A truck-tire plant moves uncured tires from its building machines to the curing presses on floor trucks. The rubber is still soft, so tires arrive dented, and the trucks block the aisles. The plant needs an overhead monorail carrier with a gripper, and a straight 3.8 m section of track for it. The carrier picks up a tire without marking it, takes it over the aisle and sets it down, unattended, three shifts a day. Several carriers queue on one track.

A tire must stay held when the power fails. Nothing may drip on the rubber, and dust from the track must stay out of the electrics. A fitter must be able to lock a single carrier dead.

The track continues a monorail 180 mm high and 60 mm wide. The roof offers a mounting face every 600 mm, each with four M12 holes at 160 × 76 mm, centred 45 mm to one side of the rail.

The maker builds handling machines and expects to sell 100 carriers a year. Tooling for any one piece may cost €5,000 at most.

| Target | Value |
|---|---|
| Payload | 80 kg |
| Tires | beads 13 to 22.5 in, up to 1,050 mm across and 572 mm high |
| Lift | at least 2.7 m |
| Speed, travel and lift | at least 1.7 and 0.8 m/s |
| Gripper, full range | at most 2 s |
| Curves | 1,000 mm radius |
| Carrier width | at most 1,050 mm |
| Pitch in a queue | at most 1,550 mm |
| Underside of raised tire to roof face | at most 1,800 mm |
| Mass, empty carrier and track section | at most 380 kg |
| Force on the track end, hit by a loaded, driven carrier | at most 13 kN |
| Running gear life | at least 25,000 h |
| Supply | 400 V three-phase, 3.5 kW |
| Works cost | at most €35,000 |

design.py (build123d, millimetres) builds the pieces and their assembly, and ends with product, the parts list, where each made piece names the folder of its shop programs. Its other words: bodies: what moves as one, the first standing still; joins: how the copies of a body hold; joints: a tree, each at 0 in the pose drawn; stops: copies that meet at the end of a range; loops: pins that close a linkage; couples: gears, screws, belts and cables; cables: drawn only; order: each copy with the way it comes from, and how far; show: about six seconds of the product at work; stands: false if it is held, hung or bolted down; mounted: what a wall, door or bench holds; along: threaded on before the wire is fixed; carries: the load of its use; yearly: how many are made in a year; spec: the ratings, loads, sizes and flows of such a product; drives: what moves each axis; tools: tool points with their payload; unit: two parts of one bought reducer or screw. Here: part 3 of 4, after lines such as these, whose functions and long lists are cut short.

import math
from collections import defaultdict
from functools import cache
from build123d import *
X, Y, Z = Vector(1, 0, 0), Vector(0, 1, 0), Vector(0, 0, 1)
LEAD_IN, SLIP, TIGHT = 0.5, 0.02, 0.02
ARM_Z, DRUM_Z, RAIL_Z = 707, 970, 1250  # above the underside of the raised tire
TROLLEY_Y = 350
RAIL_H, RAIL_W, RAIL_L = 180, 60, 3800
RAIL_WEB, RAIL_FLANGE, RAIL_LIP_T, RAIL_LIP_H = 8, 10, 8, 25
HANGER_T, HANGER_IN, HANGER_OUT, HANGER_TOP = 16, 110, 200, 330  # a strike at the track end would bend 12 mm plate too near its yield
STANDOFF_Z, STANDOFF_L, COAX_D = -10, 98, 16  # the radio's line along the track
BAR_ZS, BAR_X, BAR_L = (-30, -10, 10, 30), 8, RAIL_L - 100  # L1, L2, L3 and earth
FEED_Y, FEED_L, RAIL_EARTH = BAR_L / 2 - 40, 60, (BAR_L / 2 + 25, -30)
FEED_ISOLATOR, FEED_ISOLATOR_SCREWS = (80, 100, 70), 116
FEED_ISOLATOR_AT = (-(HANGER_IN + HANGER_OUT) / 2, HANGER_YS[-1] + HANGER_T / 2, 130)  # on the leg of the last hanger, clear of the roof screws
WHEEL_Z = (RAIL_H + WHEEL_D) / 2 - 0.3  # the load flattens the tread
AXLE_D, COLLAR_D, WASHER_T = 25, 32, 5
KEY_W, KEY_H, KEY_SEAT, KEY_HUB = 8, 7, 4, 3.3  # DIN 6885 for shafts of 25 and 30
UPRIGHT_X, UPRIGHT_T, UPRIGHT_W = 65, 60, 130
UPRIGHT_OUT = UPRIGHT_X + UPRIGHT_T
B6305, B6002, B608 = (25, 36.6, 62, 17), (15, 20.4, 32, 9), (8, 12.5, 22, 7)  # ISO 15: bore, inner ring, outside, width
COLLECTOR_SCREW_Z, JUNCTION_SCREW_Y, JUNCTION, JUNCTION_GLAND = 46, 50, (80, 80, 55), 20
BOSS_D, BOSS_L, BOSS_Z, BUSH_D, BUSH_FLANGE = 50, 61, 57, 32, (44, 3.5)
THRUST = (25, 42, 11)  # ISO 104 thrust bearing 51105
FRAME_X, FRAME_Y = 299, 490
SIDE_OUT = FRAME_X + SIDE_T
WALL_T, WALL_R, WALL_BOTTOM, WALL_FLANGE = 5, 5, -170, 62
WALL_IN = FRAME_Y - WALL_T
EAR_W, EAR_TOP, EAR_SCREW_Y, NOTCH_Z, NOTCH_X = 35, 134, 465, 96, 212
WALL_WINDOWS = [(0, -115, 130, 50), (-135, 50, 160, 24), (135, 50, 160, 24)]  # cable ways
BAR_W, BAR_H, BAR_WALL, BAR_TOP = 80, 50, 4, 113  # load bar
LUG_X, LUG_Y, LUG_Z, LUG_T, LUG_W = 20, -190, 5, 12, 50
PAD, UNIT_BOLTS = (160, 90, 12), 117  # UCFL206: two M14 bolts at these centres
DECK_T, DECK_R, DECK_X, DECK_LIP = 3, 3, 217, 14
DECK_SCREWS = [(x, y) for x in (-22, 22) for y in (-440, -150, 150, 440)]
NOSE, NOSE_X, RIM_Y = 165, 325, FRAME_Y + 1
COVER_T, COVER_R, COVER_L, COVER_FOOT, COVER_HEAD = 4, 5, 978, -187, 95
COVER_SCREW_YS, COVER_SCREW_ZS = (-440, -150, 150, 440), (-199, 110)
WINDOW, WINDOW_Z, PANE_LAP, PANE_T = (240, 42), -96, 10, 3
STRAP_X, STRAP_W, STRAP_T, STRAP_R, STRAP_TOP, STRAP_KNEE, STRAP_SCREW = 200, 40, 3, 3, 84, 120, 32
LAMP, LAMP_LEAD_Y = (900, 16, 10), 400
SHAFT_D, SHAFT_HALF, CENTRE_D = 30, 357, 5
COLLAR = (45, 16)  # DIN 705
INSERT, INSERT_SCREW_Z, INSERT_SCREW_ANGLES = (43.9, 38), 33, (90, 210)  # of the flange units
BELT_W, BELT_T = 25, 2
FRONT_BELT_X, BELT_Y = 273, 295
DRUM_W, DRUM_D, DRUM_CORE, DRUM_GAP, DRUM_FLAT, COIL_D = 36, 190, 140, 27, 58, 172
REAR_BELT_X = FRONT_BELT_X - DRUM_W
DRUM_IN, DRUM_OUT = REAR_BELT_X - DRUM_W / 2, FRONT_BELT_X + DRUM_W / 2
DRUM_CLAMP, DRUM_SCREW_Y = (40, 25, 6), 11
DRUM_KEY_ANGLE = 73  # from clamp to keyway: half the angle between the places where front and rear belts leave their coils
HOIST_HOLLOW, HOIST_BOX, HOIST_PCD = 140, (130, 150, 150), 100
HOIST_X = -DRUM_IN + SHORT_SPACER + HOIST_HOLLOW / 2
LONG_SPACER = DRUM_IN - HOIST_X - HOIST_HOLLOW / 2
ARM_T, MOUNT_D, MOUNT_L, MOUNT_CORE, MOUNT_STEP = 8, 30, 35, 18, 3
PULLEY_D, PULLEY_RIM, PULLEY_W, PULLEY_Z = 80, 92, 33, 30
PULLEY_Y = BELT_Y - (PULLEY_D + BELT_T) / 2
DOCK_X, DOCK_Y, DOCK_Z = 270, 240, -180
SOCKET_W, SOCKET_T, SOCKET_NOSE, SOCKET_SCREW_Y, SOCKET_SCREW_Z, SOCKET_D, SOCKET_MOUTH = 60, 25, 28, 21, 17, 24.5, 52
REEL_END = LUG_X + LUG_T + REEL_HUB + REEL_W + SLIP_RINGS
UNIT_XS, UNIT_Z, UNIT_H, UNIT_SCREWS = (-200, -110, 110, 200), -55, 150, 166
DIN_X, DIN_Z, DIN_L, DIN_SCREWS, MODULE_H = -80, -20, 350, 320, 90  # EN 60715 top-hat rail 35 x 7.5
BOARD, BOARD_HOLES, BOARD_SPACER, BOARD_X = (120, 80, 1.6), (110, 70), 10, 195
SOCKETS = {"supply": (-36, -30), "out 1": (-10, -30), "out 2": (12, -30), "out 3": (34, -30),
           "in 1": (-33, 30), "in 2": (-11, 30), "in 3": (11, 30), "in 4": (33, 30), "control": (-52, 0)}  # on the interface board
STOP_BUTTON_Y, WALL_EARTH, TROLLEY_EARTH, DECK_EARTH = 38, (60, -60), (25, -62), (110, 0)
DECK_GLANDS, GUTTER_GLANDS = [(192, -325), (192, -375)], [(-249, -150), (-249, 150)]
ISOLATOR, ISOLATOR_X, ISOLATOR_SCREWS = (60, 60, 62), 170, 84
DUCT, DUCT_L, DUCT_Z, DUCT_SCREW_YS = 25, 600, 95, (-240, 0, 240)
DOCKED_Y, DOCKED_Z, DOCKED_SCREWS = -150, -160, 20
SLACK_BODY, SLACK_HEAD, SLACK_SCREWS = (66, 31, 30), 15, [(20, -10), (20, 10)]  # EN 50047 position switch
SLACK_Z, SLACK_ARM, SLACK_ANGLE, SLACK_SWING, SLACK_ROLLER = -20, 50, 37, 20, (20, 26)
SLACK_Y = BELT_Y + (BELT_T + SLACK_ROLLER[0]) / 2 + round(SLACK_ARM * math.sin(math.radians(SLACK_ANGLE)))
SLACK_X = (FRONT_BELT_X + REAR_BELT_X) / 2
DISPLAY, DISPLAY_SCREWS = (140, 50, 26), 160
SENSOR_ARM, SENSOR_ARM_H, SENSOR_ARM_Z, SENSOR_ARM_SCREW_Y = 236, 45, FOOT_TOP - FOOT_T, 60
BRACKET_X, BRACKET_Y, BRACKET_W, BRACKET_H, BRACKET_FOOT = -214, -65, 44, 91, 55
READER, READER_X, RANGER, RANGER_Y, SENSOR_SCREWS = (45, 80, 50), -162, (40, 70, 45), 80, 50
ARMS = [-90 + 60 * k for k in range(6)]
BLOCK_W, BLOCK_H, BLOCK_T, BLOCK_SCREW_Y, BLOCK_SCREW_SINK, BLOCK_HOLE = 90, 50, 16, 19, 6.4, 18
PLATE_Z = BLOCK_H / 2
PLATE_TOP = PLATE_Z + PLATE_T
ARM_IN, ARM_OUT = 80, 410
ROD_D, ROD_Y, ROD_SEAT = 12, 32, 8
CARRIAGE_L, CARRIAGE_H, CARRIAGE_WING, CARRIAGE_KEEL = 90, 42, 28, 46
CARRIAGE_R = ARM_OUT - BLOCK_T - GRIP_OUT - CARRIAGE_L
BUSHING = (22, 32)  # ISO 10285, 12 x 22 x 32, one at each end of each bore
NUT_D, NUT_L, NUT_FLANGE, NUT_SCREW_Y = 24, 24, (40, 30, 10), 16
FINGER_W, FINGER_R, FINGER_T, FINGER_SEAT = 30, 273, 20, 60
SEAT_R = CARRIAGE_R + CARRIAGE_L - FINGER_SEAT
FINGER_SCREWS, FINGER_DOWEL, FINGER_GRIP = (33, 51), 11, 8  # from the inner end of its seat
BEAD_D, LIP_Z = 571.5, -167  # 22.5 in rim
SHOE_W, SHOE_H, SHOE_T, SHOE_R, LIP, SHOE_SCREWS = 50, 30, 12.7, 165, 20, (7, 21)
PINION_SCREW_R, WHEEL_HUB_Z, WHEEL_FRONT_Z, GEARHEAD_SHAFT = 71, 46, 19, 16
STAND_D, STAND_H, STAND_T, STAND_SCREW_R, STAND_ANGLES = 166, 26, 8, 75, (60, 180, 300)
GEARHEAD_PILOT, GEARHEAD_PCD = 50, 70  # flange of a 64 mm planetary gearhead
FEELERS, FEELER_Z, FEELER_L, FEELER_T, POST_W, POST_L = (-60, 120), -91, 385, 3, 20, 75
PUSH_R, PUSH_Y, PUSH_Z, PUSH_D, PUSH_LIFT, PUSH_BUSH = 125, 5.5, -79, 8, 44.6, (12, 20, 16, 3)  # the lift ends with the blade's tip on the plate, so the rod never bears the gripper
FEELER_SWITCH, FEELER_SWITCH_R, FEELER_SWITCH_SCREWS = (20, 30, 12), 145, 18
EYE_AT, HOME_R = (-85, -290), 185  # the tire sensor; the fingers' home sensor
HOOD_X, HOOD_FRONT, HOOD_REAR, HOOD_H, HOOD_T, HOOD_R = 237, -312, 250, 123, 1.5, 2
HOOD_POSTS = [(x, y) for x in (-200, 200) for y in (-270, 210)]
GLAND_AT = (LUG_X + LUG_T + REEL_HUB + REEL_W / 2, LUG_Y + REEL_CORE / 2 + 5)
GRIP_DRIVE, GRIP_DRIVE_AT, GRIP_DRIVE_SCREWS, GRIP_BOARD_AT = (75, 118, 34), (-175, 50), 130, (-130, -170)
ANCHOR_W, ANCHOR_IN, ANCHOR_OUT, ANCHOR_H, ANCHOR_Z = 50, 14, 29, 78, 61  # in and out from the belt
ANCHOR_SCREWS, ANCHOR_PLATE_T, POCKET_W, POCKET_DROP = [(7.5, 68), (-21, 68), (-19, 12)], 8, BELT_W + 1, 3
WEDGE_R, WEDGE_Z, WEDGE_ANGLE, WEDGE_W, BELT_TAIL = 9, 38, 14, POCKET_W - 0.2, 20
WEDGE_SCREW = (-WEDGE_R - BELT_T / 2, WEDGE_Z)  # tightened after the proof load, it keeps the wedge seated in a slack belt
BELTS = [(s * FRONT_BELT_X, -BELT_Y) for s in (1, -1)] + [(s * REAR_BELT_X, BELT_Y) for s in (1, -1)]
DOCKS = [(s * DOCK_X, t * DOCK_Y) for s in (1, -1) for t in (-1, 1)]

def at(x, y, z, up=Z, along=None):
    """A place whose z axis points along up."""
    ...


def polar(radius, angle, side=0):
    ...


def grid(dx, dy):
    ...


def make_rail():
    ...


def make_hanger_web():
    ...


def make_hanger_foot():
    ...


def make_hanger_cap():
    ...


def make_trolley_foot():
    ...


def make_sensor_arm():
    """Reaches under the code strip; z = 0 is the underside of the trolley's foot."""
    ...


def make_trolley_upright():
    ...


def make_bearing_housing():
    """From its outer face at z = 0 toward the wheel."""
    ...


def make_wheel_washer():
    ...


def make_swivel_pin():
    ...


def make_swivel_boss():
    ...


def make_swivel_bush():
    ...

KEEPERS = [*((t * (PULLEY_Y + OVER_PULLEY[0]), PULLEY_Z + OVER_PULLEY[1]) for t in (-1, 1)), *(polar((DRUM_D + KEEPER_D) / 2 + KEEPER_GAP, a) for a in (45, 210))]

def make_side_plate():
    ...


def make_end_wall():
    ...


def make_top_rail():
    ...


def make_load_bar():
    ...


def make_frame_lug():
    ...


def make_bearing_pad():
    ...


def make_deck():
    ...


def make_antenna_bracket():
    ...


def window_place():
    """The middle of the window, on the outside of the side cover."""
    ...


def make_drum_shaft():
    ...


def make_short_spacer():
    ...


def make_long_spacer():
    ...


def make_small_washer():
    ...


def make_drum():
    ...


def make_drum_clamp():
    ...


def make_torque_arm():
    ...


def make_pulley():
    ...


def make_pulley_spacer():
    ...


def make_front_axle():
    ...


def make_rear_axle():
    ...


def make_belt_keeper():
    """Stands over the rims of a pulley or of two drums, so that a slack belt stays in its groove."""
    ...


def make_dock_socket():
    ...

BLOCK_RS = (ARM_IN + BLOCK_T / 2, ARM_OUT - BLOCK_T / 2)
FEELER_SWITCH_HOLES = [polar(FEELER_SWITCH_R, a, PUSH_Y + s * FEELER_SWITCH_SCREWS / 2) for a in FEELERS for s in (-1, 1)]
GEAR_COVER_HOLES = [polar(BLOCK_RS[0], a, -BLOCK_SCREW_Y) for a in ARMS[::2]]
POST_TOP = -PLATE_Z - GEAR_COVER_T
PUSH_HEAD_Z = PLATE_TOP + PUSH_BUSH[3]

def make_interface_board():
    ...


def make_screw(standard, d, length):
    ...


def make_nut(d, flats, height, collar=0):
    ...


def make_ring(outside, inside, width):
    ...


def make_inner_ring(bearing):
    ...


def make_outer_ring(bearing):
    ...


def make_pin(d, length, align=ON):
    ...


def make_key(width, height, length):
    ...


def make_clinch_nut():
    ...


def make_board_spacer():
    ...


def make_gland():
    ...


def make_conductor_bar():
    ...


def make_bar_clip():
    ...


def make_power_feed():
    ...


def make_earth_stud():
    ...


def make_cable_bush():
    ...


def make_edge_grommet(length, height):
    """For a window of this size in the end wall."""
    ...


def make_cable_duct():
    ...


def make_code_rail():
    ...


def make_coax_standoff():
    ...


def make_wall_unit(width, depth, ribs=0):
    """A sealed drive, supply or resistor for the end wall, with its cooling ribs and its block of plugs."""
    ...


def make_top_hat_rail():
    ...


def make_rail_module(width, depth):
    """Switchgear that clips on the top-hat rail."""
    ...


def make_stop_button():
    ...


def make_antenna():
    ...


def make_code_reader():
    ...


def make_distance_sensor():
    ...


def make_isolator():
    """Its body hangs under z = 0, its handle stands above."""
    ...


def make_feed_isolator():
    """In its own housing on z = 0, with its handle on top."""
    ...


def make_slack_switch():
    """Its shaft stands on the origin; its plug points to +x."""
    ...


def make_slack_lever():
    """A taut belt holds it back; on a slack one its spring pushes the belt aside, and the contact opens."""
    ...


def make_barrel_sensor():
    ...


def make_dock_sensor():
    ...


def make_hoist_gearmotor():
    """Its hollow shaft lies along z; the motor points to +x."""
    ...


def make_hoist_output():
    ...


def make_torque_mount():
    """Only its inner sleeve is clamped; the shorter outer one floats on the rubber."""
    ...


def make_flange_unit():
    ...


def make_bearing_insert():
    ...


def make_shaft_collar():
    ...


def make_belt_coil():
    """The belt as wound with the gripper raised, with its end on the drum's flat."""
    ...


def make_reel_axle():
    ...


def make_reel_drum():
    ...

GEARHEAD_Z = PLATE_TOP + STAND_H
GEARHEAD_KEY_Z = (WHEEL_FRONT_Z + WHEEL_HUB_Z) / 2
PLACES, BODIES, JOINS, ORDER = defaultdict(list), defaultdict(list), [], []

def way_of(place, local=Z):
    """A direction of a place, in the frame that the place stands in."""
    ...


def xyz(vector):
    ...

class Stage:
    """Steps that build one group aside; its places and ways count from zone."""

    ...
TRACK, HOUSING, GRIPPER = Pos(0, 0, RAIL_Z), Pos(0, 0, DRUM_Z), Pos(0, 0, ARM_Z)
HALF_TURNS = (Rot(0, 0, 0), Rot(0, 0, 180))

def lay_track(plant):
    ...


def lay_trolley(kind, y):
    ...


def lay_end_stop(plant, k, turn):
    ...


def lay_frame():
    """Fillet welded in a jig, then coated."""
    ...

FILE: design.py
def lay_drums():
    h = Stage("drum shaft", "drums", HOUSING)
    on = lambda x, up=X: at(x, 0, 0, up, Y)
    key = lambda x: h.put("Key 8x7x70", at(x, SHAFT_D / 2 - KEY_SEAT, 0, X), way=Y, travel=15, to=shaft)
    shaft = h.put("Drum shaft", on(0))
    h.put("Long spacer", on(DRUM_IN - LONG_SPACER), travel=420)
    key(HOIST_X)
    motor = Stage("hoist gearmotor", "carrier", HOUSING)
    motor.unit([("Hoist gearmotor", "carrier"), ("Hoist output", "drums")], on(HOIST_X))
    face = HOIST_X + HOIST_BOX[0] / 2
    arm = motor.put("Torque arm", on(face))
    motor.screws("Screw M8x20", *(on(face + ARM_T) * Pos(*polar(HOIST_PCD / 2, a)) for a in range(45, 360, 90)))
    motor.put("Torque mount", at(-LUG_X - LUG_T, LUG_Y, LUG_Z, -X), way=X, to=arm)
    h.add(motor, -X, 330)
    h.put("Short spacer", on(-DRUM_IN), way=-X, travel=180)
    for s in (1, -1):
        key(s * (DRUM_IN + DRUM_W))
        for x, facing in ((s * REAR_BELT_X, -1), (s * FRONT_BELT_X, 1)):  # back to back on one key, so that all four coils hold the same length and the gripper stays level
            d = Stage(f"drum {len(PLACES['Drum']) + 1}", "drums", HOUSING * Rot(facing * DRUM_KEY_ANGLE, 0, 0))
            drum = d.put("Drum", on(x - facing * DRUM_W / 2, X * facing))
            clamp = at(x, DRUM_FLAT + BELT_T, 0, Y, Z)
            d.put("Drum clamp", clamp)
            d.screws("Countersunk screw M6x20", *(clamp * Pos(t * DRUM_SCREW_Y, 0, DRUM_CLAMP[2]) for t in (-1, 1)), locked_in=drum)
            d.step([d.copy("Lifting belt", on(x, -X))], Y, 0, in_place="wound")  # all in one hand: the front belts leave the top of their coils, the rear ones the bottom
            h.add(d, X * s, 150)
        place = at(s * DRUM_OUT, 0, 0, X * s, -Z)
        collar = h.put("Shaft collar", place, travel=80)
        h.screws("Set screw M8x8", place * at(SHAFT_D / 2 - SLIP + 8, 0, COLLAR[1] / 2, X), locked_in=collar)
    return h


def lay_board(stage, place):
    holes = [place * Pos(x, y) for x, y in grid(*BOARD_HOLES)]
    stage.put("Board spacer", *holes, travel=15)
    stage.put("Interface board", place * Pos(0, 0, BOARD_SPACER), travel=20)
    stage.screws("Screw M3x6", *(hole * Pos(0, 0, BOARD_SPACER + BOARD[2]) for hole in holes))


WALL_UNITS = {  # side (front -1, rear 1), x, width, depth, ribs
    "Travel inverter": (-1, UNIT_XS[3], 72, 118, 6), "Travel resistor": (-1, UNIT_XS[2], 45, 30, 4), "Supply 24 V": (-1, UNIT_XS[0], 63, 113, 5), "Supply 48 V": (-1, UNIT_XS[1], 63, 113, 5),
    "Hoist drive": (1, UNIT_XS[3], 85, 125, 7), "Braking resistor": (1, UNIT_XS[2], 60, 40, 5)}
RAIL_MODULES = [  # name, x, width, depth
    ("Controller", -195, 100, 75), ("Safety relay", -133, 23, 80), ("Contactor", -98, 45, 80), ("Contactor", -52, 45, 80), ("Mains filter", -4, 50, 70), ("Breaker", 49, 54, 75)]
FRONT_BOARD = at(BOARD_X, -FRAME_Y, DIN_Z, -Y)
GRIP_BOARD = Pos(*GRIP_BOARD_AT, PLATE_TOP)


def lay_electrics(c):
    for name, (side, x, *_) in WALL_UNITS.items():
        place = at(x, side * WALL_IN, UNIT_Z, -Y * side, X * side)
        c.put(name, place, travel=30)
        c.put("Button screw M5x8", *(place * Pos(0, s * UNIT_SCREWS / 2, 3) for s in (-1, 1)), travel=160)
    c.put("Top hat rail", at(DIN_X, -FRAME_Y, DIN_Z, -Y))
    c.screws("Button screw M5x6", *(at(DIN_X + s * DIN_SCREWS / 2, -FRAME_Y - 1, DIN_Z, -Y) for s in (-1, 1)))
    for name, x, *_ in RAIL_MODULES:
        c.put(name, at(x, -FRAME_Y, DIN_Z, -Y), way=X, travel=160 - x, to="Top hat rail-1", by="clamp")
    lay_board(c, FRONT_BOARD)
    c.put("Earth stud", at(WALL_EARTH[0], -WALL_IN, WALL_EARTH[1], Y))
    c.put("Stop button", at(0, FRAME_Y - STOP_BUTTON_Y, WALL_BOTTOM, -Z), to="End wall-2", by="clamp")
    for x, z, length, _ in WALL_WINDOWS:
        c.put(f"Edge grommet {length}", at(x, -WALL_IN, z, Y), travel=15, to="End wall-1")
    c.put("Cable duct", at(-BAR_W / 2, 0, DUCT_Z, -X, Z), travel=30)
    c.put("Button screw M4x6", *(at(-BAR_W / 2 - 1.5, y, DUCT_Z, -X) for y in DUCT_SCREW_YS), travel=40)
    for s in (1, -1):
        place = at(s * FRAME_X, DOCKED_Y, DOCKED_Z, -X * s, -Y * s)
        c.put("Dock sensor", place, travel=30)
        c.screws("Screw M4x25", *(place * Pos(t * DOCKED_SCREWS / 2, 0, 18) for t in (-1, 1)))
        c.put("Cable bush", at(s * FRAME_X, -LAMP_LEAD_Y, COVER_SCREW_ZS[0], -X * s), to=f"Side plate-{1 if s > 0 else 2}")


def lay_slack_switches(c):
    for k, (x, y) in enumerate(BELTS, 1):
        s, t = math.copysign(1, x), math.copysign(1, y)
        place = at(s * FRAME_X, t * SLACK_Y, SLACK_Z, -X * s, Y * t)
        lever = at(s * SLACK_X, t * SLACK_Y, SLACK_Z, -X * s * t, (0, *polar(1, -90 - t * SLACK_ANGLE)))  # its roller on the side of its belt
        c.step([c.copy("Slack switch", place), c.copy("Slack lever", lever, f"slack lever {k}")], -Z, 220)
        c.screws("Screw M4x35", *(place * Pos(u, v, SLACK_BODY[2]) for u, v in SLACK_SCREWS))


def lay_deck():
    d, top = Stage("deck", "carrier", HOUSING), BAR_TOP + DECK_T
    deck = d.put("Deck", Pos(0, 0, BAR_TOP))
    glands = [(x, y, BAR_TOP) for x, y in DECK_GLANDS] + [(x, y, BAR_TOP - DECK_LIP) for x, y in GUTTER_GLANDS]
    d.put("Gland", *(Pos(x, y, z + DECK_T) for x, y, z in glands))
    d.put("Gland nut", *(at(*gland, -Z) for gland in glands))
    d.put("Clinch nut M5", *(at(ISOLATOR_X, s * ISOLATOR_SCREWS / 2, BAR_TOP, -Z) for s in (-1, 1)), to=deck)
    d.put("Clinch nut M5", Pos(*DECK_EARTH, top), to=deck)
    d.put("Earth stud", at(*DECK_EARTH, BAR_TOP, -Z))
    d.put("Isolator", Pos(ISOLATOR_X, 0, top), travel=70)
    d.screws("Button screw M5x8", *(Pos(ISOLATOR_X, s * ISOLATOR_SCREWS / 2, top + 3) for s in (-1, 1)))
    return d


def lay_covers(c):
    for k, turn in enumerate(HALF_TURNS, 1):
        display = turn * at(SIDE_OUT, 0, WINDOW_Z, X, Z)
        c.put("Display", display)
        c.screws("Button screw M5x8", *(display * Pos(0, s * DISPLAY_SCREWS / 2, 3) for s in (-1, 1)))
        side, place = Stage(f"side cover {k}", "carrier", HOUSING), turn * at(SIDE_OUT, 0, 0, -Y)
        pane = place * window_place() * Pos(0, 0, -COVER_T - PANE_T)
        side.put("Window pane", pane, way=-way_of(pane), travel=20, to=side.put("Side cover", place), by="glue")
        c.add(side, way_of(turn, X), 90)
        c.put("Light strip", turn * at(SIDE_OUT + COVER_T, 0, COVER_SCREW_ZS[0], X))
        for screw, z, over in zip(("Button screw M5x20", "Button screw M5x10"), COVER_SCREW_ZS, (LAMP[2], 0)):
            seats = [turn * at(SIDE_OUT + COVER_T + over, y, z, X) for y in COVER_SCREW_YS]
            c.put("Washer M5", *seats, travel=20)
            c.screws(screw, *(seat * Pos(0, 0, 1) for seat in seats))
    for k, turn in enumerate(HALF_TURNS, 1):
        end = Stage(f"end cover {k}", "carrier", HOUSING)
        shell = end.put("End cover", turn * at(0, -RIM_Y, 0, -Y))
        end.put("Cover strap", *(turn * at(s * STRAP_X, -RIM_Y, 0, -X, -Y) for s in (-1, 1)), way=way_of(turn, Y), travel=130, to=shell, by="glue")
        c.add(end, way_of(turn, -Y), 140)
        c.screws("Button screw M5x8", *(turn * at(s * STRAP_X, STRAP_SCREW - FRAME_Y, WALL_BOTTOM - STRAP_T, -Z) for s in (-1, 1)))


def lay_carrier():
    c = Stage("carrier", "carrier", HOUSING)
    c.add(lay_frame(), Z, 60)
    for k, s in enumerate((-1, 1), 1):
        c.put("Swivel bush", Pos(0, s * TROLLEY_Y, BOSS_Z + BOSS_L), travel=70, to=f"Swivel boss-{k}")
    lay_electrics(c)
    reel, hub = Stage("cable reel", "carrier", HOUSING), at(LUG_X + LUG_T, LUG_Y, LUG_Z, X)
    reel.unit([("Reel axle", "carrier"), ("Reel drum", "reel")], hub)
    reel.put("Washer M12", at(REEL_END, LUG_Y, LUG_Z, X))
    c.add(reel, -Z, 320)
    c.screws("Screw M12x140", at(REEL_END + 2.5, LUG_Y, LUG_Z, X), locked_in="Frame lug-2")
    for k, (x, y) in enumerate(BELTS, 1):
        s, body = math.copysign(1, x), f"pulley {k}"
        root = at(s * FRAME_X, math.copysign(PULLEY_Y, y), PULLEY_Z, -X * s)
        start = root * Pos(0, 0, FRAME_X - abs(x) - PULLEY_W / 2)
        p = Stage(body, "carrier", HOUSING)
        pulley = p.put("Pulley", start, body=body)
        p.bearing("6002", start, "carrier", body, pulley, way=X * s)
        p.put("Pulley spacer", start * Pos(0, 0, B6002[3]))
        p.bearing("6002", start * Pos(0, 0, PULLEY_W - B6002[3]), "carrier", body, pulley)
        axle = p.put("Front axle" if y < 0 else "Rear axle", root, way=X * s)
        p.put("Small washer", start * Pos(0, 0, PULLEY_W))
        p.screws("Screw M6x12", start * Pos(0, 0, PULLEY_W + 3), locked_in=axle)
        c.add(p, -X * s, 30)
        outside = at(s * SIDE_OUT, math.copysign(PULLEY_Y, y), PULLEY_Z, X * s)
        c.put("Wheel washer", outside, travel=25)
        c.screws("Screw M8x20", outside * Pos(0, 0, WASHER_T), locked_in=axle)
    lay_slack_switches(c)
    for x, y in DOCKS:
        s = math.copysign(1, x)
        c.put("Dock socket", at(x, y, DOCK_Z, Z, X * s), way=-Z)
        c.screws("Button screw M6x16", *(at(s * SIDE_OUT, y + t * SOCKET_SCREW_Y, DOCK_Z + SOCKET_SCREW_Z, X * s) for t in (-1, 1)))
    c.add(lay_drums(), -Z, 320)
    for s in (1, -1):
        unit = at(s * (SIDE_OUT + PAD[2]), 0, 0, X * s)
        insert = c.unit([("Flange unit", "carrier"), ("Bearing insert", "drums", 0, 0, 2)], unit)[1]
        bolts = [unit * Pos(t * UNIT_BOLTS / 2, 0, 13) for t in (-1, 1)]
        c.put("Washer M14", *bolts)
        c.screws("Screw M14x30", *(bolt * Pos(0, 0, 2.5) for bolt in bolts))
        for angle in INSERT_SCREW_ANGLES:
            c.screws("Set screw M6x6", unit * Rot(0, 0, angle) * at(SHAFT_D / 2 - SLIP + 6, 0, INSERT_SCREW_Z + 2, X), body="drums", locked_in=insert)
        for y, z in KEEPERS:
            keeper = c.put("Belt keeper", at(s * FRAME_X, y, z, -X * s), way=Vector(-2 * s, 0, math.copysign(1, z)).normalized(), travel=70)
            c.screws("Button screw M6x16", at(s * SIDE_OUT, y, z, X * s), locked_in=keeper)
        c.screws("Screw M5x12", *(Pos(s * (FRAME_X - EAR_W / 2), t * EAR_SCREW_Y, EAR_TOP) for t in (-1, 1)))
    mount = at(-LUG_X - LUG_T - MOUNT_L, LUG_Y, LUG_Z, -X)
    c.put("Washer M12", mount, travel=20)
    c.screws("Screw M12x50", mount * Pos(0, 0, 2.5), locked_in="Frame lug-1")
    c.add(lay_deck(), Z, 90)
    c.screws("Button screw M4x8", *(Pos(x, y, BAR_TOP + DECK_T) for x, y in DECK_SCREWS))
    for kind, y in (("drive", -TROLLEY_Y), ("idler", TROLLEY_Y)):
        c.add(lay_trolley(kind, y), Z, 120)
        under, trolley = at(0, y, BOSS_Z, -Z), f"{kind} trolley"
        c.unit([("Thrust ring", "carrier"), ("Thrust washer", trolley, 0, 0, THRUST[2] - 4)], under)
        c.put("Washer M20", under * Pos(0, 0, THRUST[2]), body=trolley)
        c.put("Lock nut M20", under * Pos(0, 0, THRUST[2] + 3), body=trolley)
    lay_covers(c)
    return c


def lay_arm(k, angle):
    """Places count along z outward, x across and y up."""
    screw, finger = f"screw {k}", f"finger {k}"
    a = Stage(f"arm {k}", "gripper", GRIPPER * Rot(0, 0, angle) * at(0, 0, 0, X))
    top, spin = -CARRIAGE_H / 2, Rot(0, 0, 90)
    carriage = a.put("Carriage", Pos(0, 0, CARRIAGE_R), body=finger)
    for r, way in ((CARRIAGE_R, -Z), (CARRIAGE_R + CARRIAGE_L - BUSHING[1], Z)):
        a.put("Ball bushing", *(Pos(s * ROD_Y, 0, r) for s in (-1, 1)), way=way, travel=40, body=finger, to=carriage, by="glue")  # retaining compound
    a.step([a.copy("Ball screw", spin, screw), a.copy("Ball nut", Pos(0, 0, CARRIAGE_R), finger)], -Z, 130)
    a.screws("Screw M4x20", *(at(s * NUT_SCREW_Y, 0, CARRIAGE_R - NUT_FLANGE[2], -Z) for s in (-1, 1)), body=finger)
    a.put("Dowel 5x14", at(0, top + 7, SEAT_R + FINGER_DOWEL, -Y), body=finger, to=carriage)
    f = Stage(finger, finger, a.zone)
    f.put("Finger", at(0, 0, SEAT_R, -X, Z))
    f.put("Shoe", at(0, LIP_Z, FINGER_R, Y, Z), way=Z)
    f.screws("Screw M6x30", *(at(0, LIP_Z + z, FINGER_R - FINGER_T, -Z) for z in SHOE_SCREWS))
    a.add(f, -Y, 20)
    a.screws("Screw M6x20", *(at(0, top - FINGER_GRIP, SEAT_R + z, -Y) for z in FINGER_SCREWS), body=finger, locked_in=carriage)
    for s in (-1, 1):
        rod = a.put("Guide rod", Pos(s * ROD_Y, 0, ARM_IN + BLOCK_T - ROD_SEAT), way=-Z, travel=120)
        a.put("Stop sleeve", Pos(s * ROD_Y, 0, ARM_IN + BLOCK_T), way=-Z, travel=45, to=rod)
    for place in (Pos(0, 0, ARM_OUT), Pos(0, 0, ARM_IN) * Rot(0, 180, 0)):
        block = a.put("Rod block", place)
        a.screws("Button screw M6x20", *(place * Pos(s * ROD_Y, 0) for s in (-1, 1)))
        a.bearing("608", place * Pos(0, 0, -B608[3]), screw, "gripper", block, travel=50)
    a.put("Dowel 5x14", at(0, BLOCK_H / 2 - 7, BLOCK_RS[0], Y), to=block)
    a.put("Washer M5", Pos(0, 0, ARM_OUT), body=screw)
    a.screws("Button screw M5x10", Pos(0, 0, ARM_OUT + 1), body=screw, locked_in=f"Ball screw-{k}")
    pinion = a.put("Bevel pinion", spin, way=-Z, body=screw)
    a.screws("Set screw M5x8", at(0, B608[0] / 2 - 1 + 8, PINION_SCREW_R, Y), body=screw, locked_in=pinion)
    return a

def lay_gripper():
    g = Stage("gripper", "gripper", GRIPPER)
    plate = g.put("Gripper plate", Pos(0, 0, PLATE_Z))
    g.put("Hood post", *(Pos(x, y, PLATE_TOP) for x, y in HOOD_POSTS))
    g.screws("Screw M6x20", *(at(x, y, PLATE_Z, -Z) for x, y in HOOD_POSTS))
    g.put("Dock cone", *(Pos(x, y, PLATE_TOP) for x, y in DOCKS))
    g.put("Wheel washer", *(at(x, y, PLATE_Z, -Z) for x, y in DOCKS))
    g.screws("Screw M8x35", *(at(x, y, PLATE_Z - WASHER_T, -Z) for x, y in DOCKS))
    for k, (x, y) in enumerate(BELTS, 1):
        b = Stage(f"anchor {k}", "gripper", GRIPPER * at(x, y, ANCHOR_Z, Z, X if y < 0 else -X))
        anchor = b.put("Belt anchor", Pos())
        b.put("Belt end", at(0, 0, 0, X), travel=30)
        b.put("Belt wedge", at(0, 0, 0, X), travel=30)
        cover = b.put("Anchor plate", at(POCKET_W / 2, 0, 0, X))
        b.screws("Button screw M5x20", *(at(POCKET_W / 2 + ANCHOR_PLATE_T, u, v, X) for u, v in ANCHOR_SCREWS), locked_in=anchor)
        b.screws("Set screw M6x6", at(WEDGE_W - POCKET_W / 2 + 6, *WEDGE_SCREW, X), locked_in=cover)
        b.put("Adjuster stud", Pos(0, 0, 13), way=-Z, to=anchor, by="glue")  # thread locker
        b.put("Thin nut M12", Pos(0, 0, PLATE_TOP - ANCHOR_Z), way=-Z, travel=70)
        g.add(b, Z, 60)
        g.put("Lock nut M12", at(x, y, PLATE_Z, -Z))  # the gripper hangs on these
    for k, angle in enumerate(ARMS, 1):
        g.add(lay_arm(k, angle), -Z, 30)
        g.screws("Screw M6x16", *(Pos(*polar(r, angle, s * BLOCK_SCREW_Y), PLATE_TOP - BLOCK_SCREW_SINK) for r in BLOCK_RS for s in (-1, 1)))
    m = Stage("grip gearmotor", "gripper", GRIPPER)
    m.step([m.copy("Grip gearmotor", Pos(0, 0, GEARHEAD_Z)), output := m.copy("Grip output", Pos(), "bevel wheel")], Z, 60)
    m.put("Motor stand", Pos(0, 0, PLATE_TOP), way=-Z)
    m.screws("Screw M5x16", *(at(*polar(GEARHEAD_PCD / 2, a), GEARHEAD_Z - STAND_T, -Z) for a in range(45, 360, 90)))
    m.put("Key 5x5x20", Pos(GEARHEAD_SHAFT / 2 - 3, 0, GEARHEAD_KEY_Z), way=X, travel=10, body="bevel wheel", to=output)
    m.put("Bevel wheel", Pos(), way=-Z, body="bevel wheel")
    m.put("Small washer", at(0, 0, WHEEL_FRONT_Z, -Z), body="bevel wheel")
    m.screws("Screw M6x16", at(0, 0, WHEEL_FRONT_Z - 3, -Z), body="bevel wheel", locked_in=output)
    g.add(m, Z, 40)
    g.screws("Screw M6x16", *(Pos(*polar(STAND_SCREW_R, a), PLATE_TOP + STAND_T) for a in STAND_ANGLES))
    pan = Stage("gear cover", "gripper", GRIPPER)
    pan.put("Gear cover", Pos(0, 0, POST_TOP))
    post = pan.put("Feeler post", Pos(0, 0, POST_TOP) * Rot(0, 0, FEELERS[0]), way=-Z)
    pan.screws("Screw M8x20", Pos(0, 0, -PLATE_Z), locked_in=post)
    g.add(pan, -Z, 30)
    g.screws("Button screw M6x12", *(at(x, y, POST_TOP, -Z) for x, y in GEAR_COVER_HOLES))
    for k, angle in enumerate(FEELERS, 1):
        turn, rod = Rot(0, 0, angle), f"push rod {k}"
        side = way_of(turn, Y)
        g.put("Push bush", turn * Pos(PUSH_R, PUSH_Y, PLATE_TOP), to=plate)
        push = g.put("Push rod", turn * Pos(PUSH_R, PUSH_Y, PUSH_HEAD_Z), travel=130, body=rod)
        g.put("Dowel 4x24", turn * at(PUSH_R, PUSH_Y - PUSH_D / 2, PUSH_Z, Y), travel=15, body=rod, to=push)
        g.put("Feeler", turn * at(0, POST_W / 2 + 0.5 + FEELER_T, FEELER_Z, -Y), way=side, travel=15, body=f"feeler {k}")
        g.put("Shoulder screw", turn * at(0, POST_W / 2, FEELER_Z, Y), travel=20, to=post, by="glue")  # thread locker
        g.put("Feeler switch", turn * Pos(FEELER_SWITCH_R, PUSH_Y, PLATE_TOP))
    g.screws("Screw M4x20", *(Pos(x, y, PLATE_TOP + FEELER_SWITCH[2]) for x, y in FEELER_SWITCH_HOLES))
    g.put("Barrel sensor", Pos(0, HOME_R, PLATE_TOP))
    g.put("Tire sensor", at(*EYE_AT, PLATE_Z, -Z))
    g.put("Grip drive", Pos(*GRIP_DRIVE_AT, PLATE_TOP))
    g.screws("Button screw M4x8", *(Pos(GRIP_DRIVE_AT[0], GRIP_DRIVE_AT[1] + s * GRIP_DRIVE_SCREWS / 2, PLATE_TOP + 3) for s in (-1, 1)))
    lay_board(g, GRIP_BOARD)
    hood, top = Stage("hood", "gripper", GRIPPER), PLATE_TOP + HOOD_H
    hood.put("Gripper hood", Pos(0, 0, top))
    hood.put("Gland", Pos(*GLAND_AT, top))
    hood.put("Gland nut", at(*GLAND_AT, top - HOOD_T, -Z))
    g.add(hood, Z, 130)
    g.screws("Button screw M6x12", *(Pos(x, y, top) for x, y in HOOD_POSTS))
    return g


plant = Stage(None, "track", TRACK)
lay_track(plant)
plant.add(lay_carrier(), -Y, RAIL_L)
for number, half_turn in enumerate(reversed(HALF_TURNS), 1):
    lay_end_stop(plant, number, half_turn)
plant.add(lay_gripper(), -Z, 200)
plant.step([plant.copy("Tire", Pos(0, 0, -RAIL_Z), "tire")], -Z, 80,
           aside={name: [*polar(-30, angle), 0] for k, angle in enumerate(ARMS, 1) for name in BODIES[f"finger {k}"]})


# ---------------------------------------------------------------- cables

def cable(d, body, *corners, finish="black rubber", starts_on=None, first=0, radius=None):
    """A cable through corners on the housing or the gripper, bent at three and a half diameters or at its own or a corner's radius; its first corners may lie on another body."""
    zone = Vector(0, 0, ARM_Z if body == "gripper" else DRUM_Z)
    points = [Vector(c[:3]) + zone for c in corners]
    ways = [(b - a).normalized() for a, b in zip(points, points[1:])]
    through = [(0, points[0], ways[0])]
    for k, (point, a, b) in enumerate(zip(points[1:], ways, ways[1:]), 1):
        back = (*corners[k], radius or 3.5 * d)[3] * math.tan(math.radians(a.get_angle(b)) / 2)
        through += [(k, point - a * back, a), (k, point + b * back, b)]
    through.append((len(ways), points[-1], ways[-1]))
    kept = [b for a, b in zip([None, *through], through) if a is None or (b[1] - a[1]).length > 2]
    return {"d": d, "finish": finish, "through": [[starts_on if k < first else body, xyz(p), xyz(way)] for k, p, way in kept]}


def mains(*corners):
    """Four cores of 1.5 mm2, for 400 V."""
    return cable(8, "carrier", *corners, radius=MAINS_BEND)


def socket(board, name, rise):
    """The last two corners of a lead that drops into a socket of the interface board."""
    return [tuple((board * Pos(*SOCKETS[name], BOARD_SPACER + BOARD[2] + z)).position) for z in (rise, 9)]


def belt(x, y):
    """From its coil over the pulley, down to the gripper."""
    s, coil, pulley = math.copysign(1, y), (COIL_D + BELT_T) / 2, (PULLEY_D + BELT_T) / 2
    centre, middle = Vector(x, s * PULLEY_Y, DRUM_Z + PULLEY_Z), Vector(x, 0, DRUM_Z)
    span = math.hypot(PULLEY_Y, PULLEY_Z)
    rise = math.atan2(PULLEY_Z, PULLEY_Y) + math.asin((pulley + s * coil) / span)
    way, up = Vector(0, s * math.cos(rise), math.sin(rise)), Vector(0, -s * math.sin(rise), math.cos(rise))
    half = (rise - math.pi / 2) / 2
    points = [(middle - up * s * coil, way), (centre + up * pulley, way),
              (centre + Vector(0, -s * math.sin(half), math.cos(half)) * pulley, Vector(0, s * math.cos(half), math.sin(half))), (centre + Y * s * pulley, -Z)]
    return {"d": BELT_T, "finish": "black rubber", "through": [*(["carrier", xyz(p), xyz(w)] for p, w in points), ["gripper", [x, y, ARM_Z + ANCHOR_Z + ANCHOR_H + BELT_TAIL], [0, 0, -1]]]}


BOX_Z, MODULE_Y, OUTER_ROW, MAINS_BEND = RAIL_Z - DRUM_Z, -FRAME_Y - 25, -FRAME_Y - 45, 25
BOX_X, LOOP_X, ISOLATOR_Z = UPRIGHT_OUT + JUNCTION[2] + 16, 290, 68
MODULE_TOP, MODULE_BOTTOM, UNIT_TOP, PLUG_Z = DIN_Z + MODULE_H / 2, DIN_Z - MODULE_H / 2, UNIT_Z + UNIT_H / 2, UNIT_Z - 45
FEED_END, FEED_X, EARTH = FEED_Y + FEED_L / 2, BAR_X + 29, "green-yellow rubber"
SWITCH_X, SWITCH_Y, SWITCH_Z = FEED_ISOLATOR_AT[0], FEED_ISOLATOR_AT[1] + FEED_ISOLATOR[2] / 2, BOX_Z + FEED_ISOLATOR_AT[2]
LANES = [(9, -6), (9, 6), (18, -7), (18, 0), (18, 7)]  # in the duct: from the load bar, and from the duct's middle
SENSOR_LEAD_Z, SLACK_PLUG = BOX_Z + SENSOR_ARM_Z + 18, (FRAME_X - SLACK_BODY[2] / 2, SLACK_Y - SLACK_HEAD + SLACK_BODY[0] + 12)
GRIP_DRIVE_TOP = PLATE_TOP + GRIP_DRIVE[2]


def on_top(x, z=50, y=MODULE_Y):
    return (x, y, z), (x, y, MODULE_TOP)


def from_below(x, z, y=MODULE_Y):
    return (x, y, z), (x, y, MODULE_BOTTOM)


def jumper(a, b, d=4):
    return cable(d, "carrier", *reversed(on_top(a, 43, OUTER_ROW)), *on_top(b, 43, OUTER_ROW))


def link_below(a, b):
    return mains(*reversed(from_below(a, MODULE_BOTTOM - MAINS_BEND)), *from_below(b, MODULE_BOTTOM - MAINS_BEND))


def ducted(lane):
    """Through the duct, from front to rear."""
    return [(-BAR_W / 2 - LANES[lane][0], s * (DUCT_L / 2 + 25), DUCT_Z + LANES[lane][1]) for s in (-1, 1)]


def to_hoist_drive(x, y, z):
    """From the duct's rear end, across under the load bar."""
    return (-55, y, z), (x, y, z), (x, y, UNIT_TOP)


def swivel_loop(d, y, gland, *inside):
    """From the junction box down to a gland in the deck, with slack for the swivel."""
    start = (-TROLLEY_Y + y, BOX_Z + JUNCTION_GLAND)
    return cable(d, "carrier", (BOX_X, *start), (LOOP_X, *start, 48), (LOOP_X, gland[1], 205, 40), (*gland, 185, 32), *inside, starts_on="drive trolley", first=1)


def sensor_lead(trolley, k, start, *inside):
    """From a sensor along its arm, and in an arch with slack for the swivel to the gland in the deck's gutter."""
    side = math.copysign(1, start[-1][1])
    foot, top = (-200 - 6 * k, side * (TROLLEY_Y - 60)), 218 + 5 * k
    gland = [a + b for a, b in zip(GUTTER_GLANDS[side > 0], polar(2.4, 120 * k - 60))]
    return cable(4, "carrier", *start, (*foot, SENSOR_LEAD_Z), (*foot, top, 35), (*gland, top, 35), (*gland, 76 - 5 * k), *inside, starts_on=trolley, first=len(start) + 1)


CABLES = [
    *(belt(x, y) for x, y in BELTS),
    # from the plant: 400 V by way of the feed's isolator to the conductor bars, earth to the rail, and the radio's feed line
    cable(12, "track", (SWITCH_X - 20, SWITCH_Y, SWITCH_Z + FEED_ISOLATOR[1] / 2), (SWITCH_X - 20, SWITCH_Y, BOX_Z + HANGER_TOP)),
    cable(12, "track", (FEED_X, FEED_END, BOX_Z), (FEED_X, FEED_END + 60, BOX_Z), (60, FEED_END + 60, SWITCH_Z), (-40, SWITCH_Y, SWITCH_Z), (SWITCH_X + FEED_ISOLATOR[0] / 2, SWITCH_Y, SWITCH_Z)),
    cable(4, "track", *((x, y, BOX_Z + RAIL_EARTH[1]) for x, y in ((FEED_X, FEED_END), (FEED_X, RAIL_EARTH[0]), (RAIL_WEB / 2 + 8, RAIL_EARTH[0]))), finish=EARTH),
    cable(7, "track", *((-HANGER_OUT - STANDOFF_L, BAR_L / 2 + y, BOX_Z + z) for y, z in ((0, STANDOFF_Z), (40, STANDOFF_Z), (40, HANGER_TOP)))),
    # 400 V: collector, junction box, isolator, breaker, filter, contactors, drives and supplies
    cable(10, "drive trolley", (UPRIGHT_X, -TROLLEY_Y, BOX_Z), (UPRIGHT_OUT, -TROLLEY_Y, BOX_Z)),
    swivel_loop(10, JUNCTION_GLAND, DECK_GLANDS[0], (*DECK_GLANDS[0], ISOLATOR_Z), (DECK_GLANDS[0][0], -ISOLATOR[1] / 2, ISOLATOR_Z)),
    cable(4, "drive trolley", *((UPRIGHT_OUT + x, TROLLEY_EARTH[0] - TROLLEY_Y, BOX_Z + z) for x, z in ((30, -JUNCTION[0] / 2), (30, TROLLEY_EARTH[1]), (8, TROLLEY_EARTH[1]))), finish=EARTH),
    cable(4, "carrier", (150, -ISOLATOR[1] / 2, ISOLATOR_Z), (150, -330, ISOLATOR_Z), (WALL_EARTH[0], -390, WALL_EARTH[1]), (WALL_EARTH[0], 8 - WALL_IN, WALL_EARTH[1]), finish=EARTH),
    cable(4, "carrier", (ISOLATOR_X - ISOLATOR[0] / 2, DECK_EARTH[1], 85), (*DECK_EARTH, 85), (*DECK_EARTH, BAR_TOP - 8), finish=EARTH),
    mains((ISOLATOR_X, -ISOLATOR[1] / 2, ISOLATOR_Z), (ISOLATOR_X, -360, ISOLATOR_Z), (68, -420, ISOLATOR_Z), (68, -470, 50), *on_top(68)),
    link_below(35, -15), mains(*reversed(on_top(0)), *on_top(-50)), link_below(-48, -98),
    mains(*reversed(on_top(-86)), (-86, -440, 50), (-40, -425, 46), (178, -425, 46), (178, -425, UNIT_TOP)),
    mains(*reversed(on_top(-99)), (-99, -420, 50), *ducted(0), *to_hoist_drive(175, 385, 45)),
    mains(*reversed(on_top(-112)), (-112, -445, 50), (-112, -445, UNIT_TOP)),
    mains(*reversed(from_below(52, PLUG_Z)), (52, -332, PLUG_Z), (UNIT_XS[0], -332, PLUG_Z), (UNIT_XS[0], -362, PLUG_Z)),
    # travel motor: power, brake and encoder in one hybrid cable, by way of the junction box; its braking resistor
    cable(9, "drive trolley", (305, -620, BOX_Z + WHEEL_Z - 64), (305, -620, BOX_Z - JUNCTION_GLAND, 80), *((x, -TROLLEY_Y - JUNCTION_GLAND, BOX_Z - JUNCTION_GLAND) for x in (235, BOX_X))),
    swivel_loop(9, -JUNCTION_GLAND, DECK_GLANDS[1], (*DECK_GLANDS[1], UNIT_TOP)),
    *(mains((170, y, UNIT_TOP), (170, y, 45), (UNIT_XS[2], y, 45), (UNIT_XS[2], y, UNIT_TOP)) for y in (-465, 465)),  # and the hoist's
    # hoist motor: power with brake, encoder
    cable(10, "carrier", (195, 350, PLUG_Z), (195, 300, PLUG_Z), (190, 300, 0), (60, 215, 0), (HOIST_X + 95, 215, 0), finish="orange rubber"),
    cable(6, "carrier", (175, 350, PLUG_Z), (175, 325, PLUG_Z), (175, 325, -30), (60, 275, 0), (HOIST_X + 95, 275, 0), finish="grey rubber"),
    # 24 V: supply, controller, safety relay; from its contacts to both contactors' coils, to the board, and to safe torque off and the brake supply of both drives
    cable(5, "carrier", (-175, -400, UNIT_TOP), (-175, -400, 39), (-157, -450, 46), *on_top(-157, 46)),
    jumper(-176, -140, 5), jumper(-126, -96), jumper(-80, -50),
    cable(4, "carrier", *reversed(from_below(-133, -90, OUTER_ROW)), (100, OUTER_ROW, -90), *socket(FRONT_BOARD, "supply", 35)),
    cable(5, "carrier", *reversed(from_below(-139, -120)), (-43, MODULE_Y, -120), (-43, -336, -120), (190, -336, PLUG_Z - 5), (190, -357, PLUG_Z - 5)),
    cable(5, "carrier", *reversed(on_top(-126)), (-126, -420, 50), (-75, -360, 88), *ducted(2), (-68, 372, 50), *to_hoist_drive(215, 422, 40)),
    # the safety relay's loop: stop button, and the thermal switches of both resistors
    cable(5, "carrier", *reversed(on_top(-134)), (-134, -420, 50), (-80, -355, 95), *ducted(3), *((x, FRAME_Y - STOP_BUTTON_Y, z) for x, z in ((-66, 30), (-5, 30), (-5, WALL_BOTTOM + 42)))),
    cable(4, "carrier", (UNIT_XS[2], 435, PLUG_Z), (UNIT_XS[2], 412, PLUG_Z), *((5, FRAME_Y - STOP_BUTTON_Y, z) for z in (PLUG_Z, WALL_BOTTOM + 42))),
    cable(4, "carrier", *reversed(from_below(-127, -109)), (-33, MODULE_Y, -109), (-33, -420, -109), (UNIT_XS[2], -420, -109), (UNIT_XS[2], -445, -109)),
    # from the controller: the board's signals, and the bus with the logic supply to the travel and hoist drives
    cable(5, "carrier", (-190, -565, -15), (-190, -600, -15), *socket(FRONT_BOARD, "control", 98)),
    cable(4, "carrier", *reversed(from_below(-160, -130)), (-53, MODULE_Y, -130), (-53, -326, -130), (215, -326, PLUG_Z - 5), (215, -357, PLUG_Z - 5)),
    cable(4, "carrier", *reversed(on_top(-165)), (-165, -430, 50), (-75, -375, 101), *ducted(1), *to_hoist_drive(200, 410, 52)),
    # lights from the board
    *(cable(4, "carrier", (s * (SIDE_OUT + COVER_T), -LAMP_LEAD_Y, COVER_SCREW_ZS[0]), (s * 280, -LAMP_LEAD_Y, COVER_SCREW_ZS[0]), (s * 280, -LAMP_LEAD_Y, -152), (x, -440, -152),
            (x, -460, -128), (x, -522, -122), *socket(FRONT_BOARD, name, 30)) for s, x, name in ((-1, 10, "out 2"), (1, 35, "out 3"))),
    # slack-belt switches, through the side plates' windows; dock sensors, displays
    *(cable(4, "carrier", *((s * SLACK_PLUG[0], t * y, SLACK_Z) for y in (SLACK_PLUG[1], 420)), (s * x, t * 420, SLACK_Z), (s * x, t * 420 - 45, z), (s * x, -500, z),
            (s * 320, -FRAME_Y - rise - 12, -10), *socket(FRONT_BOARD, name, rise))
      for s, t, x, z, rise, name in ((-1, -1, 351, -50, 80, "in 1"), (-1, 1, 366, -62, 87, "in 2"), (1, 1, 366, -62, 50, "in 3"), (1, -1, 351, -50, 40, "in 4"))),
    *(cable(5, "carrier", (s * 288, DOCKED_Y, DOCKED_Z + 11), (s * 282, DOCKED_Y, -76), (s * 338, DOCKED_Y, -76), (s * 338, -522, -76), (s * 280, -541, -98), *from_below(-190 + s * 4, -98, -541)) for s in (1, -1)),
    *(cable(4, "carrier", (s * 318, -DISPLAY[0] / 2, WINDOW_Z + 14), (s * 318, -500, WINDOW_Z + 14), *from_below(-225 + s * 5, WINDOW_Z + 14, -500)) for s in (1, -1)),
    # code reader, both distance sensors, antenna
    sensor_lead("drive trolley", 0, [(x, -TROLLEY_Y + 20, SENSOR_LEAD_Z) for x in (READER_X - READER[0] / 2, -200)], (-189, -200, 76), (-189, -430, 50), *on_top(-189)),
    sensor_lead("drive trolley", 1, [(READER_X - 10, -TROLLEY_Y - RANGER_Y + 20, z) for z in (SENSOR_LEAD_Z + 30, SENSOR_LEAD_Z + 45)] + [(-206, -TROLLEY_Y - 20, SENSOR_LEAD_Z + 45), (-206, -TROLLEY_Y, SENSOR_LEAD_Z)],
                (-197, -200, 71), (-197, -430, 50), *on_top(-197)),
    sensor_lead("drive trolley", 2, [(-245, -TROLLEY_Y + BRACKET_Y + y, SENSOR_LEAD_Z + 20) for y in (0, 30)] + [(-212, -TROLLEY_Y + 15, SENSOR_LEAD_Z)], (-205, -200, 66), (-205, -430, 50), *on_top(-205)),
    sensor_lead("idler trolley", 0, [(x, TROLLEY_Y + RANGER_Y - 20, SENSOR_LEAD_Z) for x in (READER_X - RANGER[0] / 2, -200)], (-195, 150, 76), (-90, 370, 102), *reversed(ducted(4)),
                (-90, -345, 102), (-181, -420, 55), *on_top(-181, 53)),
    # 48 V, switched 24 V and bus to the reel's slip rings, and on from the reel to the grip drive
    cable(6, "carrier", (UNIT_XS[1], -362, PLUG_Z + 8), (UNIT_XS[1], -341, PLUG_Z + 8), (UNIT_XS[1], -341, -30), (182, -330, -30), (182, LUG_Y, -30), (REEL_END, LUG_Y, -30)),
    cable(4, "carrier", *reversed(on_top(-141, 44)), (-141, -420, 40), (-55, -315, 22), (192, -315, 22), (192, LUG_Y, 22), (REEL_END, LUG_Y, 22)),
    cable(4, "carrier", *reversed(on_top(-173)), (-173, -420, 48), (-60, -305, 35), (185, -305, 35), (185, LUG_Y, 35), (REEL_END, LUG_Y, 35)),
    cable(9, "gripper", (*GLAND_AT, DRUM_Z + LUG_Z - ARM_Z), (*GLAND_AT, 110), (-150, 5, 110), (-150, 5, GRIP_DRIVE_TOP), starts_on="carrier", first=1),
    # gripper: from the drive's terminals to the board and to the motor with its brake and encoder; sensors
    *(cable(d, "gripper", (x, 10, GRIP_DRIVE_TOP), (x, 10, z), *socket(GRIP_BOARD, name, z - 47)) for d, x, z, name in ((4, -205, 115, "supply"), (6, -175, 95, "control"), (4, -190, 105, "out 1"))),
    cable(7, "gripper", (-160, 80, GRIP_DRIVE_TOP), (-160, 80, 115), (160, 95, 115), (160, 44, 115), finish="orange rubber"),
    cable(5, "gripper", (-160, 60, GRIP_DRIVE_TOP), (-160, 60, 115), (120, 72, 115), (120, 44, 115), finish="grey rubber"),
    *(cable(4, "gripper", (x, y, z), (x, y, 85), *socket(GRIP_BOARD, name, 38)) for x, y, z, name in (
        (*polar(FEELER_SWITCH_R, FEELERS[1], PUSH_Y), PLATE_TOP + FEELER_SWITCH[2], "in 1"), (0, HOME_R, PLATE_TOP + 28, "in 2"),
        (*EYE_AT, PLATE_Z + 30, "in 3"), (*polar(FEELER_SWITCH_R, FEELERS[0], PUSH_Y), PLATE_TOP + FEELER_SWITCH[2], "in 4"))),
]

if __name__ == "__main__":
    assembly = Compound(children=[
        *[place * make_rail() for place in PLACES["Rail"]],  # Rail
        *[place * make_hanger_web() for place in PLACES["Hanger web"]],  # Hanger web
        *[place * make_hanger_foot() for place in PLACES["Hanger foot"]],  # Hanger foot
        *[place * make_hanger_cap() for place in PLACES["Hanger cap"]],  # Hanger cap
        *[place * make_screw("ISO10642", 8, 16) for place in PLACES["Countersunk screw M8x16"]],  # Countersunk screw M8x16
        *[place * make_bar_clip() for place in PLACES["Bar clip"]],  # Bar clip
        *[place * make_screw("ISO4762", 5, 12) for place in PLACES["Screw M5x12"]],  # Screw M5x12
        *[place * make_conductor_bar() for place in PLACES["Conductor bar"]],  # Conductor bar
        *[place * make_power_feed() for place in PLACES["Power feed"]],  # Power feed
        *[place * make_feed_isolator() for place in PLACES["Feed isolator"]],  # Feed isolator
        *[place * make_earth_stud() for place in PLACES["Earth stud"]],  # Earth stud
        *[place * make_code_rail() for place in PLACES["Code rail"]],  # Code rail
        *[place * make_screw("ISO7380", 5, 10) for place in PLACES["Button screw M5x10"]],  # Button screw M5x10
        *[place * make_coax_standoff() for place in PLACES["Coax standoff"]],  # Coax standoff
        *[place * make_pin(COAX_D, BAR_L) for place in PLACES["Radiating cable"]],  # Radiating cable
        *[place * make_load_bar() for place in PLACES["Load bar"]],  # Load bar
        *[place * make_swivel_boss() for place in PLACES["Swivel boss"]],  # Swivel boss
        *[place * make_frame_lug() for place in PLACES["Frame lug"]],  # Frame lug
        *[place * make_end_wall() for place in PLACES["End wall"]],  # End wall
        *[place * make_top_rail() for place in PLACES["Top rail"]],  # Top rail
        *[place * make_side_plate() for place in PLACES["Side plate"]],  # Side plate
        *[place * make_bearing_pad() for place in PLACES["Bearing pad"]],  # Bearing pad
        *[place * make_swivel_bush() for place in PLACES["Swivel bush"]],  # Swivel bush
        *[place * make_wall_unit(*WALL_UNITS["Travel inverter"][2:]) for place in PLACES["Travel inverter"]],  # Travel inverter
        *[place * make_screw("ISO7380", 5, 8) for place in PLACES["Button screw M5x8"]],  # Button screw M5x8
        *[place * make_wall_unit(*WALL_UNITS["Travel resistor"][2:]) for place in PLACES["Travel resistor"]],  # Travel resistor
        *[place * make_isolator() for place in PLACES["Isolator"]],  # Isolator
        *[place * make_wall_unit(*WALL_UNITS["Supply 24 V"][2:]) for place in PLACES["Supply 24 V"]],  # Supply 24 V
        *[place * make_wall_unit(*WALL_UNITS["Supply 48 V"][2:]) for place in PLACES["Supply 48 V"]],  # Supply 48 V
        *[place * make_wall_unit(*WALL_UNITS["Hoist drive"][2:]) for place in PLACES["Hoist drive"]],  # Hoist drive
        *[place * make_wall_unit(*WALL_UNITS["Braking resistor"][2:]) for place in PLACES["Braking resistor"]],  # Braking resistor
        *[place * make_top_hat_rail() for place in PLACES["Top hat rail"]],  # Top hat rail
        *[place * make_screw("ISO7380", 5, 6) for place in PLACES["Button screw M5x6"]],  # Button screw M5x6
        *[place * make_rail_module(*RAIL_MODULES[0][2:]) for place in PLACES["Controller"]],  # Controller
        *[place * make_rail_module(*RAIL_MODULES[1][2:]) for place in PLACES["Safety relay"]],  # Safety relay
        *[place * make_rail_module(*RAIL_MODULES[3][2:]) for place in PLACES["Contactor"]],  # Contactor
        *[place * make_rail_module(*RAIL_MODULES[4][2:]) for place in PLACES["Mains filter"]],  # Mains filter
        *[place * make_rail_module(*RAIL_MODULES[5][2:]) for place in PLACES["Breaker"]],  # Breaker
        *[place * make_board_spacer() for place in PLACES["Board spacer"]],  # Board spacer
        *[place * make_interface_board() for place in PLACES["Interface board"]],  # Interface board
        *[place * make_screw("ISO4762", 3, 6) for place in PLACES["Screw M3x6"]],  # Screw M3x6
        *[place * make_stop_button() for place in PLACES["Stop button"]],  # Stop button
        *[place * make_edge_grommet(*WALL_WINDOWS[0][2:]) for place in PLACES["Edge grommet 130"]],  # Edge grommet 130
        *[place * make_edge_grommet(*WALL_WINDOWS[1][2:]) for place in PLACES["Edge grommet 160"]],  # Edge grommet 160
        *[place * make_cable_duct() for place in PLACES["Cable duct"]],  # Cable duct
        *[place * make_screw("ISO7380", 4, 6) for place in PLACES["Button screw M4x6"]],  # Button screw M4x6
        *[place * make_dock_sensor() for place in PLACES["Dock sensor"]],  # Dock sensor
        *[place * make_screw("ISO4762", 4, 25) for place in PLACES["Screw M4x25"]],  # Screw M4x25
        *[place * make_cable_bush() for place in PLACES["Cable bush"]],  # Cable bush
        *[place * make_barrel_sensor() for place in PLACES["Barrel sensor"]],  # Barrel sensor
        *[place * make_slack_switch() for place in PLACES["Slack switch"]],  # Slack switch
        *[place * make_slack_lever() for place in PLACES["Slack lever"]],  # Slack lever
        *[place * make_screw("ISO4762", 4, 35) for place in PLACES["Screw M4x35"]],  # Screw M4x35
        *[place * make_reel_axle() for place in PLACES["Reel axle"]],  # Reel axle
        *[place * make_reel_drum() for place in PLACES["Reel drum"]],  # Reel drum
        *[place * make_ring(24, 13, 2.5) for place in PLACES["Washer M12"]],  # Washer M12
        *[place * make_screw("ISO4762", 12, 140) for place in PLACES["Screw M12x140"]],  # Screw M12x140
        *[place * make_pulley() for place in PLACES["Pulley"]],  # Pulley
        *[place * make_inner_ring(B6002) for place in PLACES["Inner ring 6002"]],  # Inner ring 6002
        *[place * make_outer_ring(B6002) for place in PLACES["Outer ring 6002"]],  # Outer ring 6002
        *[place * make_pulley_spacer() for place in PLACES["Pulley spacer"]],  # Pulley spacer
        *[place * make_front_axle() for place in PLACES["Front axle"]],  # Front axle
        *[place * make_small_washer() for place in PLACES["Small washer"]],  # Small washer
        *[place * make_screw("ISO4762", 6, 12) for place in PLACES["Screw M6x12"]],  # Screw M6x12
        *[place * make_wheel_washer() for place in PLACES["Wheel washer"]],  # Wheel washer
        *[place * make_screw("ISO4762", 8, 20) for place in PLACES["Screw M8x20"]],  # Screw M8x20
        *[place * make_rear_axle() for place in PLACES["Rear axle"]],  # Rear axle
        *[place * make_dock_socket() for place in PLACES["Dock socket"]],  # Dock socket
        *[place * make_belt_keeper() for place in PLACES["Belt keeper"]],  # Belt keeper
        *[place * make_screw("ISO7380", 6, 16) for place in PLACES["Button screw M6x16"]],  # Button screw M6x16
        *[place * make_drum_shaft() for place in PLACES["Drum shaft"]],  # Drum shaft
        *[place * make_long_spacer() for place in PLACES["Long spacer"]],  # Long spacer
        *[place * make_key(8, 7, 70) for place in PLACES["Key 8x7x70"]],  # Key 8x7x70
        *[place * make_hoist_gearmotor() for place in PLACES["Hoist gearmotor"]],  # Hoist gearmotor
        *[place * make_hoist_output() for place in PLACES["Hoist output"]],  # Hoist output
        *[place * make_torque_arm() for place in PLACES["Torque arm"]],  # Torque arm
        *[place * make_torque_mount() for place in PLACES["Torque mount"]],  # Torque mount
        *[place * make_short_spacer() for place in PLACES["Short spacer"]],  # Short spacer
        *[place * make_drum() for place in PLACES["Drum"]],  # Drum
        *[place * make_drum_clamp() for place in PLACES["Drum clamp"]],  # Drum clamp
        *[place * make_screw("ISO10642", 6, 20) for place in PLACES["Countersunk screw M6x20"]],  # Countersunk screw M6x20
        *[place * make_belt_coil() for place in PLACES["Lifting belt"]],  # Lifting belt
        *[place * make_shaft_collar() for place in PLACES["Shaft collar"]],  # Shaft collar
        *[place * make_screw("ISO4026", 8, 8) for place in PLACES["Set screw M8x8"]],  # Set screw M8x8
        *[place * make_flange_unit() for place in PLACES["Flange unit"]],  # Flange unit
        *[place * make_bearing_insert() for place in PLACES["Bearing insert"]],  # Bearing insert
        *[place * make_ring(28, 15, 2.5) for place in PLACES["Washer M14"]],  # Washer M14
        *[place * make_screw("ISO4762", 14, 30) for place in PLACES["Screw M14x30"]],  # Screw M14x30
        *[place * make_screw("ISO4026", 6, 6) for place in PLACES["Set screw M6x6"]],  # Set screw M6x6
        *[place * make_screw("ISO4762", 12, 50) for place in PLACES["Screw M12x50"]],  # Screw M12x50
        *[place * make_deck() for place in PLACES["Deck"]],  # Deck
        *[place * make_clinch_nut() for place in PLACES["Clinch nut M5"]],  # Clinch nut M5
        *[place * make_gland() for place in PLACES["Gland"]],  # Gland
        *[place * make_nut(16, 24, 8) for place in PLACES["Gland nut"]],  # Gland nut
        *[place * make_antenna_bracket() for place in PLACES["Antenna bracket"]],  # Antenna bracket
        *[place * make_antenna() for place in PLACES["Antenna"]],  # Antenna
        *[place * make_screw("ISO7380", 4, 8) for place in PLACES["Button screw M4x8"]],  # Button screw M4x8
        *[place * make_code_reader() for place in PLACES["Code reader"]],  # Code reader
        *[place * make_distance_sensor() for place in PLACES["Distance sensor"]],  # Distance sensor
        *[place * make_sensor_arm() for place in PLACES["Sensor arm"]],  # Sensor arm
        *[place * make_trolley_foot() for place in PLACES["Trolley foot"]],  # Trolley foot
        *[place * make_swivel_pin() for place in PLACES["Swivel pin"]],  # Swivel pin
        *[place * make_pin(8, 24) for place in PLACES["Dowel 8x24"]],  # Dowel 8x24
        *[place * make_trolley_upright() for place in PLACES["Trolley upright"]],  # Trolley upright
        *[place * make_bearing_housing() for place in PLACES["Bearing housing"]],  # Bearing housing
